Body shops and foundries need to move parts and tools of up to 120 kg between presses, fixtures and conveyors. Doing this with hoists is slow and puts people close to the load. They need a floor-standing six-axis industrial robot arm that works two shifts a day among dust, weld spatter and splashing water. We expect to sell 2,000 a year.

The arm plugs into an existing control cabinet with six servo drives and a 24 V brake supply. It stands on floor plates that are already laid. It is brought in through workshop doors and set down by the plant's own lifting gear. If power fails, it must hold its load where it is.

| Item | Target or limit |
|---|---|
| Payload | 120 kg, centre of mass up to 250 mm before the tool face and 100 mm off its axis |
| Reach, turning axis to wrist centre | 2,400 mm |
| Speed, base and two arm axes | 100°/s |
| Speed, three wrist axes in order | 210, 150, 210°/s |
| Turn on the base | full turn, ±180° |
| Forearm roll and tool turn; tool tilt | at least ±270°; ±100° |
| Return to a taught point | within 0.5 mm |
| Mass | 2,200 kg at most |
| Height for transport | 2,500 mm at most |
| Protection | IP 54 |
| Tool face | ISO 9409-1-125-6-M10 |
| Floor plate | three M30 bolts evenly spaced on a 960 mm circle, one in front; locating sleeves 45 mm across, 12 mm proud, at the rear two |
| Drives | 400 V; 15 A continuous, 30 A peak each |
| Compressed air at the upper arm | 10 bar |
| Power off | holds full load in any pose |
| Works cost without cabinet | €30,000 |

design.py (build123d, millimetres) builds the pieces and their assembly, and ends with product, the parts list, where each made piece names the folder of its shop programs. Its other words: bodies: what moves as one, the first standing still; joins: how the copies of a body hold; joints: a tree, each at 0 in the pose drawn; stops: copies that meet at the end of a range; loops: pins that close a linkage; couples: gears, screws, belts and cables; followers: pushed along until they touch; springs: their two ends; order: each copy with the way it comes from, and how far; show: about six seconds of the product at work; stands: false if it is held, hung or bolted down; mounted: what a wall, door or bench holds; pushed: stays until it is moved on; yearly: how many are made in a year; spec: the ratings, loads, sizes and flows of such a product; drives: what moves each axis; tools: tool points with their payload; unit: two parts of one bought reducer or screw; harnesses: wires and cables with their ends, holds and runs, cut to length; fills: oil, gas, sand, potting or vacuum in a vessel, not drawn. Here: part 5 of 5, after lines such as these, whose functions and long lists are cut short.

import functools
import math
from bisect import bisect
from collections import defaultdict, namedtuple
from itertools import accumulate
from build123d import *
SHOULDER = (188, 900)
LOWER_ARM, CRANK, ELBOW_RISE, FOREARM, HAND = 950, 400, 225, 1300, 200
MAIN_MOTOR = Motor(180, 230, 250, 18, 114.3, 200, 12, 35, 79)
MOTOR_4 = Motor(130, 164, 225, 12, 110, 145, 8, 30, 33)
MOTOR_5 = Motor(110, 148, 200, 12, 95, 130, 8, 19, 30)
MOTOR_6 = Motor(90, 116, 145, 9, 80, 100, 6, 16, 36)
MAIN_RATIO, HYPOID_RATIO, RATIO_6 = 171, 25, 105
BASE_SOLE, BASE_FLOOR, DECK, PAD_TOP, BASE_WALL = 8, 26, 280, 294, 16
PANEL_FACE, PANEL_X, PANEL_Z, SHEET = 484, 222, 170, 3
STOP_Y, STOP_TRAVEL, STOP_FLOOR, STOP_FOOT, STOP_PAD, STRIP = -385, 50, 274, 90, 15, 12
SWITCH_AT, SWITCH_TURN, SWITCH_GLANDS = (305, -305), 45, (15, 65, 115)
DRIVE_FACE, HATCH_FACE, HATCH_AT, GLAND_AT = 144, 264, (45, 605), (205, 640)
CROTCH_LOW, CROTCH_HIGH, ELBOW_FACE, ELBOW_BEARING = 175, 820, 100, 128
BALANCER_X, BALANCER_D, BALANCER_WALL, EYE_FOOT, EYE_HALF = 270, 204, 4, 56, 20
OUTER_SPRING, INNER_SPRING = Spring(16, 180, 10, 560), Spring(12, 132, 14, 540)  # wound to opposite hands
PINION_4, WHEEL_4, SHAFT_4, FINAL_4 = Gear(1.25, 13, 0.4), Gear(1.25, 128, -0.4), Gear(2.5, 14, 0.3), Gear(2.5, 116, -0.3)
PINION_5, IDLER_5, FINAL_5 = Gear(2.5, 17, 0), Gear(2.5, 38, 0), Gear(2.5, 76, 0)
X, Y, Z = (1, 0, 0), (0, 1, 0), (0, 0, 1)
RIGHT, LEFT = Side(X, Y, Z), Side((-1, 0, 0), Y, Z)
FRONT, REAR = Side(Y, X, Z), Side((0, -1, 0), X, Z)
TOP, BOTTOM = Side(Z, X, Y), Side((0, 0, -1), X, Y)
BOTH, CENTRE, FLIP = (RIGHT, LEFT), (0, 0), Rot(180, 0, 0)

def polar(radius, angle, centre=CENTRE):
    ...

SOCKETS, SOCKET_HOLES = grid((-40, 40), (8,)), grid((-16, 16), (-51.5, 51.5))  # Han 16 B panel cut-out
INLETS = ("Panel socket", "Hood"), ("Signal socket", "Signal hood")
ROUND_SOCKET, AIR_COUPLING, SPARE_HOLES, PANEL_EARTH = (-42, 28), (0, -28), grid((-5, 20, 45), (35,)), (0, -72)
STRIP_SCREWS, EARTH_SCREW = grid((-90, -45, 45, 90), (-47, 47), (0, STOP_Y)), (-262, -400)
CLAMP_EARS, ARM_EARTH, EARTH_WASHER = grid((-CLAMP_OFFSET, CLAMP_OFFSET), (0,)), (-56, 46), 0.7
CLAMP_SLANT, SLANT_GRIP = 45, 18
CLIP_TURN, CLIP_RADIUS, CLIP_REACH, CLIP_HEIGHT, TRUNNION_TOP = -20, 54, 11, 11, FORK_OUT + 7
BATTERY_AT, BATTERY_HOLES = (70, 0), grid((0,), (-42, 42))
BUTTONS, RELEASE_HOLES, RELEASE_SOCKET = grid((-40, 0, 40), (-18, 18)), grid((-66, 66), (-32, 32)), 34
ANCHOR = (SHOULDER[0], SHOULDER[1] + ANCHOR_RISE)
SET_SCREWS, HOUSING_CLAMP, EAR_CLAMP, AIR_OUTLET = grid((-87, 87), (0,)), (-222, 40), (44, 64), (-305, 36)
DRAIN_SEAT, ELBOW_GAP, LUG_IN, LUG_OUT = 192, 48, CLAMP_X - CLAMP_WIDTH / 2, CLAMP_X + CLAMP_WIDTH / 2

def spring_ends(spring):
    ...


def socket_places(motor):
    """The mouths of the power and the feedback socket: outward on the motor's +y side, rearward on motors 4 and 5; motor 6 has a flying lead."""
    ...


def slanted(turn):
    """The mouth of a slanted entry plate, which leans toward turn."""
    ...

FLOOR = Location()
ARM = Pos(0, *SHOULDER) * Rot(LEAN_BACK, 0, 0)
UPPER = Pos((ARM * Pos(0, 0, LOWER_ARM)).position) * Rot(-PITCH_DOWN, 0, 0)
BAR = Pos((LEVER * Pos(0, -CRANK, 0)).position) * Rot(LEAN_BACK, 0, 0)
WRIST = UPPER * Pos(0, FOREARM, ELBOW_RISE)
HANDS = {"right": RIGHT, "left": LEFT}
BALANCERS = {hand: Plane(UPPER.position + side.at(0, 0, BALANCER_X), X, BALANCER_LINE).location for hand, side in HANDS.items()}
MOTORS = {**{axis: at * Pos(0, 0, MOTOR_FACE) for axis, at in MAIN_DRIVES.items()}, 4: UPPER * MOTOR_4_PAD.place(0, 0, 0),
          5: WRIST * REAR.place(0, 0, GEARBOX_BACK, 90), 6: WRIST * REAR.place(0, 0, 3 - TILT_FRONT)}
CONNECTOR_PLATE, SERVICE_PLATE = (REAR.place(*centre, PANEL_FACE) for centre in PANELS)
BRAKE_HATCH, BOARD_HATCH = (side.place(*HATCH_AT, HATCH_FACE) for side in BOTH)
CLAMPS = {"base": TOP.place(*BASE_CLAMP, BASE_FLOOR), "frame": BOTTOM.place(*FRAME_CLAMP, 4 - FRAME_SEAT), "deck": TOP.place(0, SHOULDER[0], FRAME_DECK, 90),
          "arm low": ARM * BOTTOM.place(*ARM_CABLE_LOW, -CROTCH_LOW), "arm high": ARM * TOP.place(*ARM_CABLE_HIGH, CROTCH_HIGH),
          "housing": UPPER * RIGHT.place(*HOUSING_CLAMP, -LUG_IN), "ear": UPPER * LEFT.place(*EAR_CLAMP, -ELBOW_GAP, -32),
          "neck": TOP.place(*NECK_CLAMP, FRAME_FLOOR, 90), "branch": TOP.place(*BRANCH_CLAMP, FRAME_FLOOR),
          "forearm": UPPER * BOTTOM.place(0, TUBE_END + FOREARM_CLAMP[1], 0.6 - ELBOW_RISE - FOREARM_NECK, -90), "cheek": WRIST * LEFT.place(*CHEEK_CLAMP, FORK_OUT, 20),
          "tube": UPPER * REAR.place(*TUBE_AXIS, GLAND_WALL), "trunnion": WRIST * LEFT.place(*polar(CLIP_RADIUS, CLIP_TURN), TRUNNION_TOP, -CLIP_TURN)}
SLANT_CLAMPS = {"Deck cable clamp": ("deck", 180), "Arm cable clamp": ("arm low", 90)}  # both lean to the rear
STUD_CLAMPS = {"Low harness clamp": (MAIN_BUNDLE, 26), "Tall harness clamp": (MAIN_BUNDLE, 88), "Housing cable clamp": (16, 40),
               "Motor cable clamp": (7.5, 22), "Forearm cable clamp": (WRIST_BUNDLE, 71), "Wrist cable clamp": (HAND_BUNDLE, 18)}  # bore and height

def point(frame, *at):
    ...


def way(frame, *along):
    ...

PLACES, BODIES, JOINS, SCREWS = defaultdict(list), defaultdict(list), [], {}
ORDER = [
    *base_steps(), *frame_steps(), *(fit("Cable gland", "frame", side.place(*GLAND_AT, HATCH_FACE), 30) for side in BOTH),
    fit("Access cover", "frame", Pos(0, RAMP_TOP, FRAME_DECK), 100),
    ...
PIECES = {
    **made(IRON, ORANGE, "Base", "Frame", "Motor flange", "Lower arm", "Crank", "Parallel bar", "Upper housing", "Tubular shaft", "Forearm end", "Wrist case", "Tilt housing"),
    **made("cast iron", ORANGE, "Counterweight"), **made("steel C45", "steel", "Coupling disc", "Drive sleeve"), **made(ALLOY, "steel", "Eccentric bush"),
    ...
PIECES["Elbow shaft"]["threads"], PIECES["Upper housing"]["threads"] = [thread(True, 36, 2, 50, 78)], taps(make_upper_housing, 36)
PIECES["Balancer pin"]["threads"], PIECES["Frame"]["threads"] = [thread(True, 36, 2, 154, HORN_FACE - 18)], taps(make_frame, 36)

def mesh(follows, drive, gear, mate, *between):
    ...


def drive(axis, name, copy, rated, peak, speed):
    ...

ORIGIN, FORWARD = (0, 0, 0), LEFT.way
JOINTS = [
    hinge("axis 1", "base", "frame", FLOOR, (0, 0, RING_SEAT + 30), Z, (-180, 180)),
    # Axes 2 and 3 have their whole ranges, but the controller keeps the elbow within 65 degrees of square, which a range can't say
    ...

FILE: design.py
# ---------------------------------------------------------------- wiring
# The cabinet, with its drives, brake relay, contactors and stop chains, is left out; its stop button opens the motor contactors and the brake relay.
#   Motor phases   400 V from the cabinet's six drives, by the panel socket: 15 A (peak 30) to each of motors 1 to 3 by the lower cable;
#                  5, 3.8 and 3 A (peak twice that) to motors 4, 5 and 6 by the lower and the upper cable.
#   Brakes         24 V 4.6 A from the brake relay, by the panel socket and the release unit's six buttons; a second 24 V feeds the buttons.
#   Measuring      24 V 0.1 A and RS-485 by the signal socket to the board's J7 and its 500 mA fuse; the board makes 5 V and 3.3 V, backed by the 3.6 V battery on J8.
#   Resolvers      1 to 3 on J1 to J3 by the lower cable, 4 to 6 on J4 to J6 by the upper cable; three twisted pairs each, in plugs of their own.
#                  Every screen ends on pin 7 and is earthed at the board only.
#   Axis 1 switches  24 V 0.1 A, by the round socket and the signal socket to the cabinet's stop chains.
#   Earth          a wire of its own to each motor, one from the leading contact to the base, a second from the cabinet to the base, and one on to the lower arm; the mains fuses are in the cabinet.
#   Air            10 bar at most, from the service plate's coupling by a 10 x 6.5 hose and a union in the frame to the coupling on the upper housing.
MOTOR_AMPS, BRAKE_AMPS = {1: 15, 2: 15, 3: 15, 4: 5, 5: 3.8, 6: 3}, {1: 1, 2: 1, 3: 1, 4: 0.6, 5: 0.5, 6: 0.5}
WRIST_PLUGS, ROBOT_WIRE = ("Mini-Fit 2x3", "Micro-Fit 2x4"), "mm2 PTFE flex 600 V"
PHASES = {"U": "black", "V": "brown", "W": "grey", "PE": "green-yellow"}


def end(copy, by, frame, at, out, row=X, **more):
    return {"on": copy, "by": by, "at": point(frame, *at), "out": way(frame, *out), "row": way(frame, *row), **more}


def hold(frame, at, along, by=None, **more):
    return {"at": point(frame, *at), "along": way(frame, *along), **({"by": by} if by else {}), **more}


def stud_hold(name, copy, where, **more):
    return hold(CLAMPS[where], (0, 0, STUD_CLAMPS[name][1]), X, f"{name}-{copy}", **more)


def led(frame, *points):
    return [point(frame, *p) for p in points]


def panel_end(copy, count):
    at = CONNECTOR_PLATE * Pos(*SOCKETS[copy - 1], SHEET - 8)
    pins = {str(k + 1): point(at, 6 * (k % 4 - 1.5), 6 * (k // 4 - (count - 1) // 4 / 2), 0) for k in range(count)}
    return end(f"{INLETS[copy - 1][0]}-1", "ferrule", at, ORIGIN, BOTTOM.way, pins={**pins, "PE": point(at, 0, 3 * ((count - 1) // 4) + 6, 0)})


def motor_ends(axis, copy, plugs=("M23 6", "M23 12"), out=Y, **more):
    return {f"{kind} {axis}": end(copy, plug, MOTORS[axis], at, out, **more)
            for kind, plug, at in zip(("motor", "resolver"), plugs, socket_places({4: MOTOR_4, 5: MOTOR_5}.get(axis, MAIN_MOTOR)))}


def wrist_pairs(out, mate, **more):
    """Motor 6 is plugged in behind the forearm's cover, beside motor 5, so that the wrist comes off as a unit."""
    return {name: {"by": plug, "at": point(WRIST, -80, -470, z), "out": way(WRIST, 0, out, 0), "row": way(WRIST, *Z), "body": "forearm", "mates": f"{mate}.{name}",
                   "keyed": "by branch length and label", **more} for name, plug, z in zip(("motor 6", "resolver 6"), WRIST_PLUGS, (22, 0))}


def board_ends(*numbers):
    return {f"J{k}": {"board": "Measurement board-1", "ref": f"J{k}", "keyed": "by branch length and label"} for k in numbers}


def motor_wires(axis, sources, targets):
    """Three phases, earth, and the brake's two wires."""
    size = f"{4 if axis < 4 else 0.75} {ROBOT_WIRE}"
    wires = [(f"{phase}{axis}", f"{size} {colour}", MOTOR_AMPS[axis] * (phase != "PE")) for phase, colour in PHASES.items()]
    wires += [(f"BRAKE{axis}", f"0.34 {ROBOT_WIRE} red", BRAKE_AMPS[axis]), ("BRAKE_0V", f"0.34 {ROBOT_WIRE} blue", BRAKE_AMPS[axis])]
    return [[net, source, target, kind, amps] for (net, kind, amps), source, target in zip(wires, sources, targets)]


def pins(name, first, count=6):
    return [f"{name}.{first + k}" for k in range(count)]


def resolver_cable(axis, d, start=None, to=None, first=1):
    nets = [winding + pole for winding in (f"EXC{1 + axis // 4}", f"SIN{axis}", f"COS{axis}") for pole in "PN"] + ["SCREEN"]
    cores = [[net, str(k + 1), str(k + first), colour, 0.02] for k, (net, colour) in enumerate(zip(nets, ("white", "brown", "green", "yellow", "grey", "pink", "black")))]
    return {"kind": f"3x2x{0.14 if d >= 4 else 0.08} screened robot cable, twisted pairs and drain wire", "d": d, "from": start or f"J{axis}", "to": to or f"resolver {axis}", "cores": cores}


def side_motor_runs(axis, side):
    """From a gland, in a hanging bow, to the two plugs under the motor."""
    return [{"via": [f"gland {axis}", 230, list(side.at(198, 622, 370)), f"fork {axis}"], "cover": "red sleeve"},
            {"via": [f"fork {axis}", 72, f"motor {axis}"], "cover": "red sleeve"}, [f"fork {axis}", 72, f"resolver {axis}"]]


INLINE, UNION, HOSE = (70, 195, 550), (24, 215, 550), {"kind": "black PU hose 10x6.5", "d": 10}
AXIS_1_LOOP = [*([*polar(330, a), 46] for a in (-55, -20, 15)), [*polar(345, 40), 90], [*polar(320, 44), 165], *([*polar(240, a), 225] for a in (15, -20, -55))]
AXIS_5_SPIRAL = [LEFT.at(*polar(r, a), TRUNNION_TOP + CLIP_HEIGHT) for r, a in zip((52, 60, 66, 70, 73, 76, 78, 80, 82, 84), range(270, -100, -40))]
# A hold that names no clamp is a tie at which the harness branches.
HARNESSES = [
    # It is laid and clamped in the open base, then clamped under the frame and fed through it while that hangs on the hoist.
    {"name": "Lower cable", "after": "Disc shim-1",
     "ends": {"power": panel_end(1, 28), "signal": panel_end(2, 10), **board_ends(1, 2, 3, 7),
              "earth": end("Earth screw-1", "ring M6", FLOOR, (*EARTH_SCREW, BASE_FLOOR + EARTH_WASHER), REAR.way, Z),
              "air in": end("Air coupling-2", "fitting", SERVICE_PLATE, (*AIR_COUPLING, SHEET - 12), BOTTOM.way),
              "air": {"by": "fitting", "at": UNION, "out": BOTTOM.way, "body": "frame", "mates": "Upper cable.air"},
              "switches": end("Round socket-1", "solder", SERVICE_PLATE, (*ROUND_SOCKET, SHEET - 12), BOTTOM.way, pitch=2.5),
              **motor_ends(1, "Main motor stator-1", exit=BOTTOM.way, after="Main motor screw-4"),
              **motor_ends(2, "Main motor stator-2", fitted_in_place=True, after="Main motor screw-8"),
              **motor_ends(3, "Main motor stator-3", fitted_in_place=True, after="Main motor screw-12"),
              "release": end("Brake release-1", "Micro-Fit 2x8", BRAKE_HATCH, (0, 0, -RELEASE_SOCKET), BOTTOM.way),
              "arm": {"by": "Mini-Fit 2x10", "at": INLINE, "out": BOTTOM.way, "row": X, "body": "frame", "mates": "Upper cable.frame"}},
     "holds": {"panel": hold(FLOOR, (-222, -380, 150), (0, 1, -0.6)), "base": stud_hold("Low harness clamp", 1, "base"),
               "rear wall": hold(FLOOR, (0, -456, 195), X, "tape", on="Base-1"),
               "frame": stud_hold("Tall harness clamp", 1, "frame", after="@frame"), "neck": stud_hold("Tall harness clamp", 2, "neck", after="@frame"),
               "board": hold(FLOOR, (-175, 25, 520), (0, -0.3, 1)),
               "branch": stud_hold("Low harness clamp", 2, "branch", after="@frame"),
               **{f"gland {k}": hold(side.place(*GLAND_AT, HATCH_FACE), (0, 0, 8), Z, f"Cable gland-{k - 1}", after=f"Cable gland-{k - 1}") for k, side in zip((2, 3), BOTH)},
               **{f"fork {k}": hold(side.place(SHOULDER[0], 672, 476), ORIGIN, (0, side.way[0], 0.3)) for k, side in zip((2, 3), BOTH)}},
     "runs": [["power", 115, "panel"], ["signal", 115, "panel"],
              {"via": ["signal", 215, [-150, -435, 190], "rear wall", 215, [150, -435, 198], "switches"], "cover": "sleeve"},
              ["power", 195, [-262, -445, 90], "earth"], ["air in", 630, [150, -390, 110], [0, -400, 100], [-130, -370, 75], [-90, -305, 54], "base"],
              ["branch", 250, [66, 180, 420], "air"],
              {"via": ["panel", 305, [-170, -305, 85], "base"], "cover": "braid"},
              {"via": ["base", 1780, *AXIS_1_LOOP, "frame"], "cover": "sleeve"},
              {"via": ["frame", 445, [*polar(214, 238), 268], [*polar(212, 220), 345], [-165, -70, 425], "neck"], "cover": "braid"},
              {"via": ["neck", 275, [-160, 100, 480], "board"], "cover": "ties"}, *(["board", length, f"J{k}"] for k, length in ((1, 105), (2, 95), (3, 90), (7, 95))),
              {"via": ["neck", 390, [-150, 150, 520], [-175, 200, 620], "gland 3"], "cover": "sleeve"},
              {"via": ["neck", 260, [-110, 135, 410], "branch"], "cover": "braid"},
              {"via": ["branch", 290, [100, 130, 420], "motor 1"], "cover": "sleeve"}, ["branch", 270, [95, 150, 425], [20, 140, 445], "resolver 1"],
              {"via": ["branch", 265, [110, 155, 440], "arm"], "cover": "ties"},
              {"via": ["branch", 410, [135, 110, 450], [140, 55, 570], "release"], "cover": "sleeve"},
              {"via": ["branch", 460, [135, 145, 450], [170, 200, 610], "gland 2"], "cover": "sleeve"},
              *side_motor_runs(2, RIGHT), *side_motor_runs(3, LEFT)],
     "wires": [*(wire for k in range(1, 7) for wire in motor_wires(k, pins("power", 4 * k - 3, 4) + [f"release.{k + 2}", f"release.{k + 10}"],
                                                                   pins(f"motor {k}", 1) if k < 4 else pins("arm", 6 * k - 23))),
               ["BRAKE_RELAY", "power.25", "release.1", f"0.75 {ROBOT_WIRE} red", 4.6], ["BRAKE_0V", "power.26", "release.9", f"0.75 {ROBOT_WIRE} blue", 4.6],
               ["PE", "power.PE", "earth.1", "4 mm2 flex green-yellow"], ["PE_ARM", "power.28", "arm.19", f"1.5 {ROBOT_WIRE} green-yellow"],
               ["BUTTON_24V", "power.27", "release.2", f"0.34 {ROBOT_WIRE} orange", 1],
               *([f"SWITCH{k // 2 + 1}{'AB'[k % 2]}", f"signal.{k + 5}", f"switches.{k + 1}", "0.34 mm2 white", 0.1] for k in range(6))],
     "cables": [*(resolver_cable(k, 5) for k in (1, 2, 3)), {**HOSE, "from": "air in", "to": "air"},
                {"kind": "2x2x0.25 screened robot cable, twisted pairs and drain wire", "d": 5.2, "from": "signal", "to": "J7",
                 "cores": [["+24V", "1", "1", "red", 0.1], ["GND", "2", "2", "blue", 0.1], ["RS485_A", "3", "3", "white", 0.03], ["RS485_B", "4", "4", "brown", 0.03],
                           ["SCREEN", "PE", "5", "black", 0]]}]},
    # The air outlet is connected on the bench
    {"name": "Upper cable", "after": "Bar clamp screw-4",
     "ends": {"frame": {"by": "Mini-Fit 2x10", "at": INLINE, "out": Z, "row": X, "body": "frame", "mates": "Lower cable.arm"}, **board_ends(4, 5, 6),
              "air": {"by": "fitting", "at": UNION, "out": Z, "body": "frame", "mates": "Lower cable.air"},
              "air out": end("Hose fitting-1", "fitting", UPPER, (LUG_IN - 16, AIR_OUTLET[0] + 10, AIR_OUTLET[1]), Y, after="Hose fitting-1"),
              "earth": end("Earth screw-2", "ring M6", ARM, (*ARM_EARTH, CROTCH_HIGH + EARTH_WASHER), X, Z),
              **motor_ends(4, "Motor 4 stator-1", ("M23 6", "M12 8"), Z, row=Y, exit=LEFT.way),
              **motor_ends(5, "Motor 5 stator-1", WRIST_PLUGS, Z, keyed="by branch length and label"), **wrist_pairs(-1, "Motor 6 lead")},
     "holds": {"foot": hold(FLOOR, (0, SHOULDER[0] + 28, 645), (0, -0.4, 1)), "board": hold(FLOOR, (-175, 75, 632), (-0.6, -1, 0)),
               **{where: hold(CLAMPS[where] * slanted(turn).place(0, 0, SLANT_GRIP), ORIGIN, Z, f"{name}-1") for name, (where, turn) in SLANT_CLAMPS.items()},
               "arm high": hold(CLAMPS["arm high"], (0, 0, 6), Z, "Cable clamp-1"),
               "housing": stud_hold("Housing cable clamp", 1, "housing"), "ear": stud_hold("Motor cable clamp", 1, "ear"),
               "forearm": stud_hold("Forearm cable clamp", 1, "forearm"), "fork 5": hold(WRIST, (-22, -562, 0), (-1, 0.7, 0), body="forearm"),
               "fork 4": hold(UPPER, (110, 108, 118), (1, -0.4, 0.3), body="upper arm"), "tube": hold(CLAMPS["tube"], (0, 0, 8), Z, "Tube gland-1", after="Tube gland-1")},
     "runs": [{"via": ["frame", 120, "foot"], "cover": "ties"}, ["air", 103, "foot"], {"via": ["foot", 275, [-55, 205, 595], "board"], "cover": "ties"}, *(["board", length, f"J{k}"] for k, length in ((4, 125), (5, 105), (6, 85))),
              # One closed polyurethane sleeve runs through the three grommets, which seal on it; at axis 2 it stays bowed to the rear.
              {"via": ["foot", 74, "deck", 400, [0, 108, 870], "arm low", 745, "arm high", 360, *led(UPPER, (0, 0, 10), (-3, -110, 40)), "housing"], "cover": "sleeve"},
              {"via": ["arm high", 230, *led(UPPER, (18, 2, 10)), "ear", 150, *led(UPPER, (45, 100, 92)), "fork 4"], "cover": "sleeve"},
              {"via": ["fork 4", 160, *led(UPPER, (165, 62, 150)), "motor 4"], "cover": "sleeve"}, ["fork 4", 145, *led(UPPER, (155, 55, 132)), "resolver 4"],
              ["housing", 83, "air out"], ["arm high", 90, "earth"],
              # Gland and clamp lie on axis 4: the cable twists over the metre between them, clear of the tube's wall.
              {"via": ["housing", 350, *led(UPPER, (-6, -312, 48), (-8, -362, 135), (-3, -388, 195)), "tube"], "cover": "sleeve"},
              {"via": ["tube", 1026, "forearm", 51, "fork 5"], "cover": "braid"},
              {"via": ["fork 5", 140, "motor 5"], "cover": "sleeve"}, ["fork 5", 140, "resolver 5"], {"via": ["fork 5", 115, "motor 6"], "cover": "sleeve"}, ["fork 5", 110, "resolver 6"]],
     "wires": [*(wire for k in (4, 5, 6) for wire in motor_wires(k, pins("frame", 6 * k - 23), pins(f"motor {k}", 1))), ["PE_ARM", "frame.19", "earth.1", f"1.5 {ROBOT_WIRE} green-yellow"]],
     "cables": [resolver_cable(4, 4), resolver_cable(5, 3.5), resolver_cable(6, 3.5), {**HOSE, "from": "air", "to": "air out"}]},
    # It is clipped to the trunnion, and crosses axis 5 under the left wrist cover as a spiral that winds and unwinds.
    {"name": "Motor 6 lead", "after": "Trunnion cable clip-1",
     "ends": {"winding": end("Motor 6 stator-1", "lead", MOTORS[6], socket_places(MOTOR_6)[0], LEFT.way, Z, pitch=0.5), **wrist_pairs(1, "Upper cable", fitted_in_place=True)},
     "holds": {"trunnion": hold(CLAMPS["trunnion"], (-CLIP_REACH, 0, CLIP_HEIGHT), Y, "Trunnion cable clip-1"), "cheek": stud_hold("Wrist cable clamp", 1, "cheek"),
               "fork 6": hold(WRIST, (-68, -400, 34), (-0.3, -1, -0.5), body="forearm")},
     "runs": [{"via": ["winding", 165, *led(WRIST, (-105, -6, 2), (-131, 4, 20), (-134, 30, 22)), "trunnion", 553, *led(WRIST, *AXIS_5_SPIRAL), "cheek",
                       470, *led(WRIST, (-133, -160, -18), (-100, -190, 24), (-45, -200, 62), (0, -255, 70), (-4, -320, 70), (-40, -362, 60)), "fork 6"], "cover": "braid"},
              {"via": ["fork 6", 65, "motor 6"], "cover": "sleeve"}, ["fork 6", 80, "resolver 6"]],
     "wires": motor_wires(6, pins("motor 6", 1), pins("winding", 1)), "cables": [resolver_cable(6, 3.5, "resolver 6", "winding", 7)]},
    {"name": "Battery lead", "after": "Battery-1",
     "ends": {"cell": end("Battery-1", "lead", BOARD_HATCH * Pos(*BATTERY_AT), (0, -22, -42), BOTTOM.way), **board_ends(8)},
     "runs": [{"via": ["cell", 70, "J8"], "cover": "twisted"}],
     "wires": [["BAT", "cell.1", "J8.1", "AWG24 red", 0.15], ["GND", "cell.2", "J8.2", "AWG24 black", 0.15]]},
    {"name": "Switch lead",
     "ends": {"plug": end("Round socket-1", "M23 12", SERVICE_PLATE, (*ROUND_SOCKET, SHEET + 28), Z, Y, exit=X),
              **{f"switch {k}": end("Switch box-1", "lead", TOP.place(*SWITCH_AT, PAD_TOP, SWITCH_TURN), (x, -50, 28), REAR.way) for k, x in enumerate(SWITCH_GLANDS, 1)}},
     "holds": {"join": hold(FLOOR, (385, -440, 255), (-0.6, -1, -0.5))},
     "runs": [*([f"switch {k}", 105 + 38 * k, "join"] for k in (1, 2, 3)), {"via": ["join", 255, [330, -510, 215], "plug"], "cover": "grey sleeve"}],
     "cables": [{"kind": "2x0.34 grey cable", "d": 5, "from": f"switch {k}", "to": "plug",
                 "cores": [[f"SWITCH{k}A", "1", str(2 * k - 1), "brown", 0.1], [f"SWITCH{k}B", "2", str(2 * k), "blue", 0.1]]} for k in (1, 2, 3)]},
    {"name": "Earth lead",
     "ends": {"base": end("Earth screw-3", "ring M6", CONNECTOR_PLATE, (*PANEL_EARTH, SHEET + EARTH_WASHER), REAR.way, Z),
              "cabinet": {"by": "open", "at": [-PANEL_X - 14, -800, 4], "out": Y}},
     "runs": [["base", 370, "cabinet"]], "wires": [["PE", "base.1", "cabinet.1", "6 mm2 flex green-yellow"]]},
    *({"name": f"{name} floor cable",
       "ends": {"hood": end(f"{INLETS[k - 1][0]}-1", "heavy-duty", CONNECTOR_PLATE * Pos(*SOCKETS[k - 1], SHEET), (0, -74, 64), REAR.way, drawn=f"{INLETS[k - 1][1]}-1",
                            amps=(16, 10)[k - 1], keyed="by coding pins, and by inserts of another kind and gender"),
                "cabinet": {"by": "open", "at": [SOCKETS[k - 1][0] - PANEL_X - 20, -800, d / 2 + 1], "out": Y}},
       "runs": [["hood", 315, "cabinet"]], "cables": [{"kind": kind, "d": d, "from": "hood", "to": "cabinet", "amps": amps}]}
      for k, (name, kind, d, amps) in enumerate((("Motor", "13x4 + 16x1.5 grey screened cable", 24, 15), ("Signal", "12x0.5 grey screened cable", 13, 0.1)), 1)),
]


product = {
    "name": "Six-axis industrial robot arm with parallel bar, 2.4 m, 120 kg",
    "yearly": 2000,
    "pieces": PIECES,
    "bodies": dict(BODIES),
    "joins": JOINS,
    "joints": JOINTS,
    "loops": [{"between": ["bar", "upper arm"], "at": point(BAR, 0, 0, LOWER_ARM), "axis": X},
              *({"between": [f"{hand} rod", "frame"], "at": side.at(*ANCHOR, BALANCER_X), "axis": X} for hand, side in HANDS.items())],
    "couples": [*({"follows": f"rotor {k}", "drive": f"axis {k}", "ratio": sign * MAIN_RATIO, "between": [f"Main input gear-{k}", f"Main reducer output-{k}"], "unit": True}
                  for k, sign in ((1, -1), (2, -1), (3, 1))),
                mesh("intermediate gear", "axis 4", SHAFT_4, FINAL_4, "Intermediate shaft-1", "Final gear-1"),
                mesh("rotor 4", "intermediate gear", PINION_4, WHEEL_4, "Motor pinion-1", "Intermediate wheel-1"),
                mesh("idler", "axis 5", IDLER_5, FINAL_5, "Idler gear-1", "Tilt gear-1"),
                mesh("wrist pinion", "idler", PINION_5, IDLER_5, "Wrist pinion-1", "Idler gear-1"),
                {"follows": "rotor 5", "drive": "wrist pinion", "ratio": HYPOID_RATIO, "between": ["Hypoid input-1", "Hypoid output-1"], "unit": True},
                {"follows": "rotor 6", "drive": "axis 6", "ratio": -RATIO_6, "between": ["Reducer 6 input gear-1", "Reducer 6 output-1"], "unit": True}],
    "followers": [{"joint": "stop pin", "between": ["Stop pin-1", "Frame-1"], "pushed": True}],
    "stops": [{"joint": "stop pin", "at": s * STOP_TRAVEL, "between": ["Stop pin-1", f"Stop damper-{k}"]} for k, s in ((1, 1), (2, -1))],
    "springs": [{"copy": f"{name}-{k}", "from": [f"{hand} balancer", point(at, 0, 0, spring_ends(spring)[1])], "to": [f"{hand} rod", point(at, 0, 0, spring_ends(spring)[0])]}
                for k, (hand, at) in enumerate(BALANCERS.items(), 1) for name, spring in (("Outer spring", OUTER_SPRING), ("Inner spring", INNER_SPRING))],
    "drives": [*(drive(k, "Main motor", k, 4400, 9000, 100) for k in (1, 2, 3)),
               drive(4, "Motor 4", 1, 700, 1400, 210), drive(5, "Motor 5", 1, 650, 1300, 150), drive(6, "Motor 6", 1, 350, 700, 210)],
    "tools": [{"on": "Tool disc-1", "at": point(WRIST, 0, HAND, 0), "payload_kg": 120}],
    "fills": [{"in": "Upper housing-1", "of": "mineral oil", "litres": 6.6}],
    "harnesses": HARNESSES,
    "order": ORDER,
    "show": [{"move": {"axis 1": -75, "axis 2": 36, "axis 3": -28, "axis 5": 45}, "seconds": 1.3},
             {"move": {"axis 2": 81, "axis 3": 7, "axis 5": 55, "axis 6": 90}, "seconds": 1},
             {"move": {"axis 1": 0, "axis 2": 30, "axis 3": -45, "axis 4": 150, "axis 5": -40, "axis 6": -60}, "seconds": 1.3},
             {"move": {"axis 1": 110, "axis 2": 70, "axis 3": -5, "axis 4": 0, "axis 5": 67, "axis 6": -210}, "seconds": 1.5},
             {"move": {f"axis {k}": 0 for k in range(1, 7)}, "seconds": 1.5}],
    "stands": False,
    "mounted": ["Base-1"],  # by the installer's three M30 floor bolts
    "spec": {"grams": 1870000, "ip": 54, "mates": [["Tool disc-1", "PCD 125"]]},
}
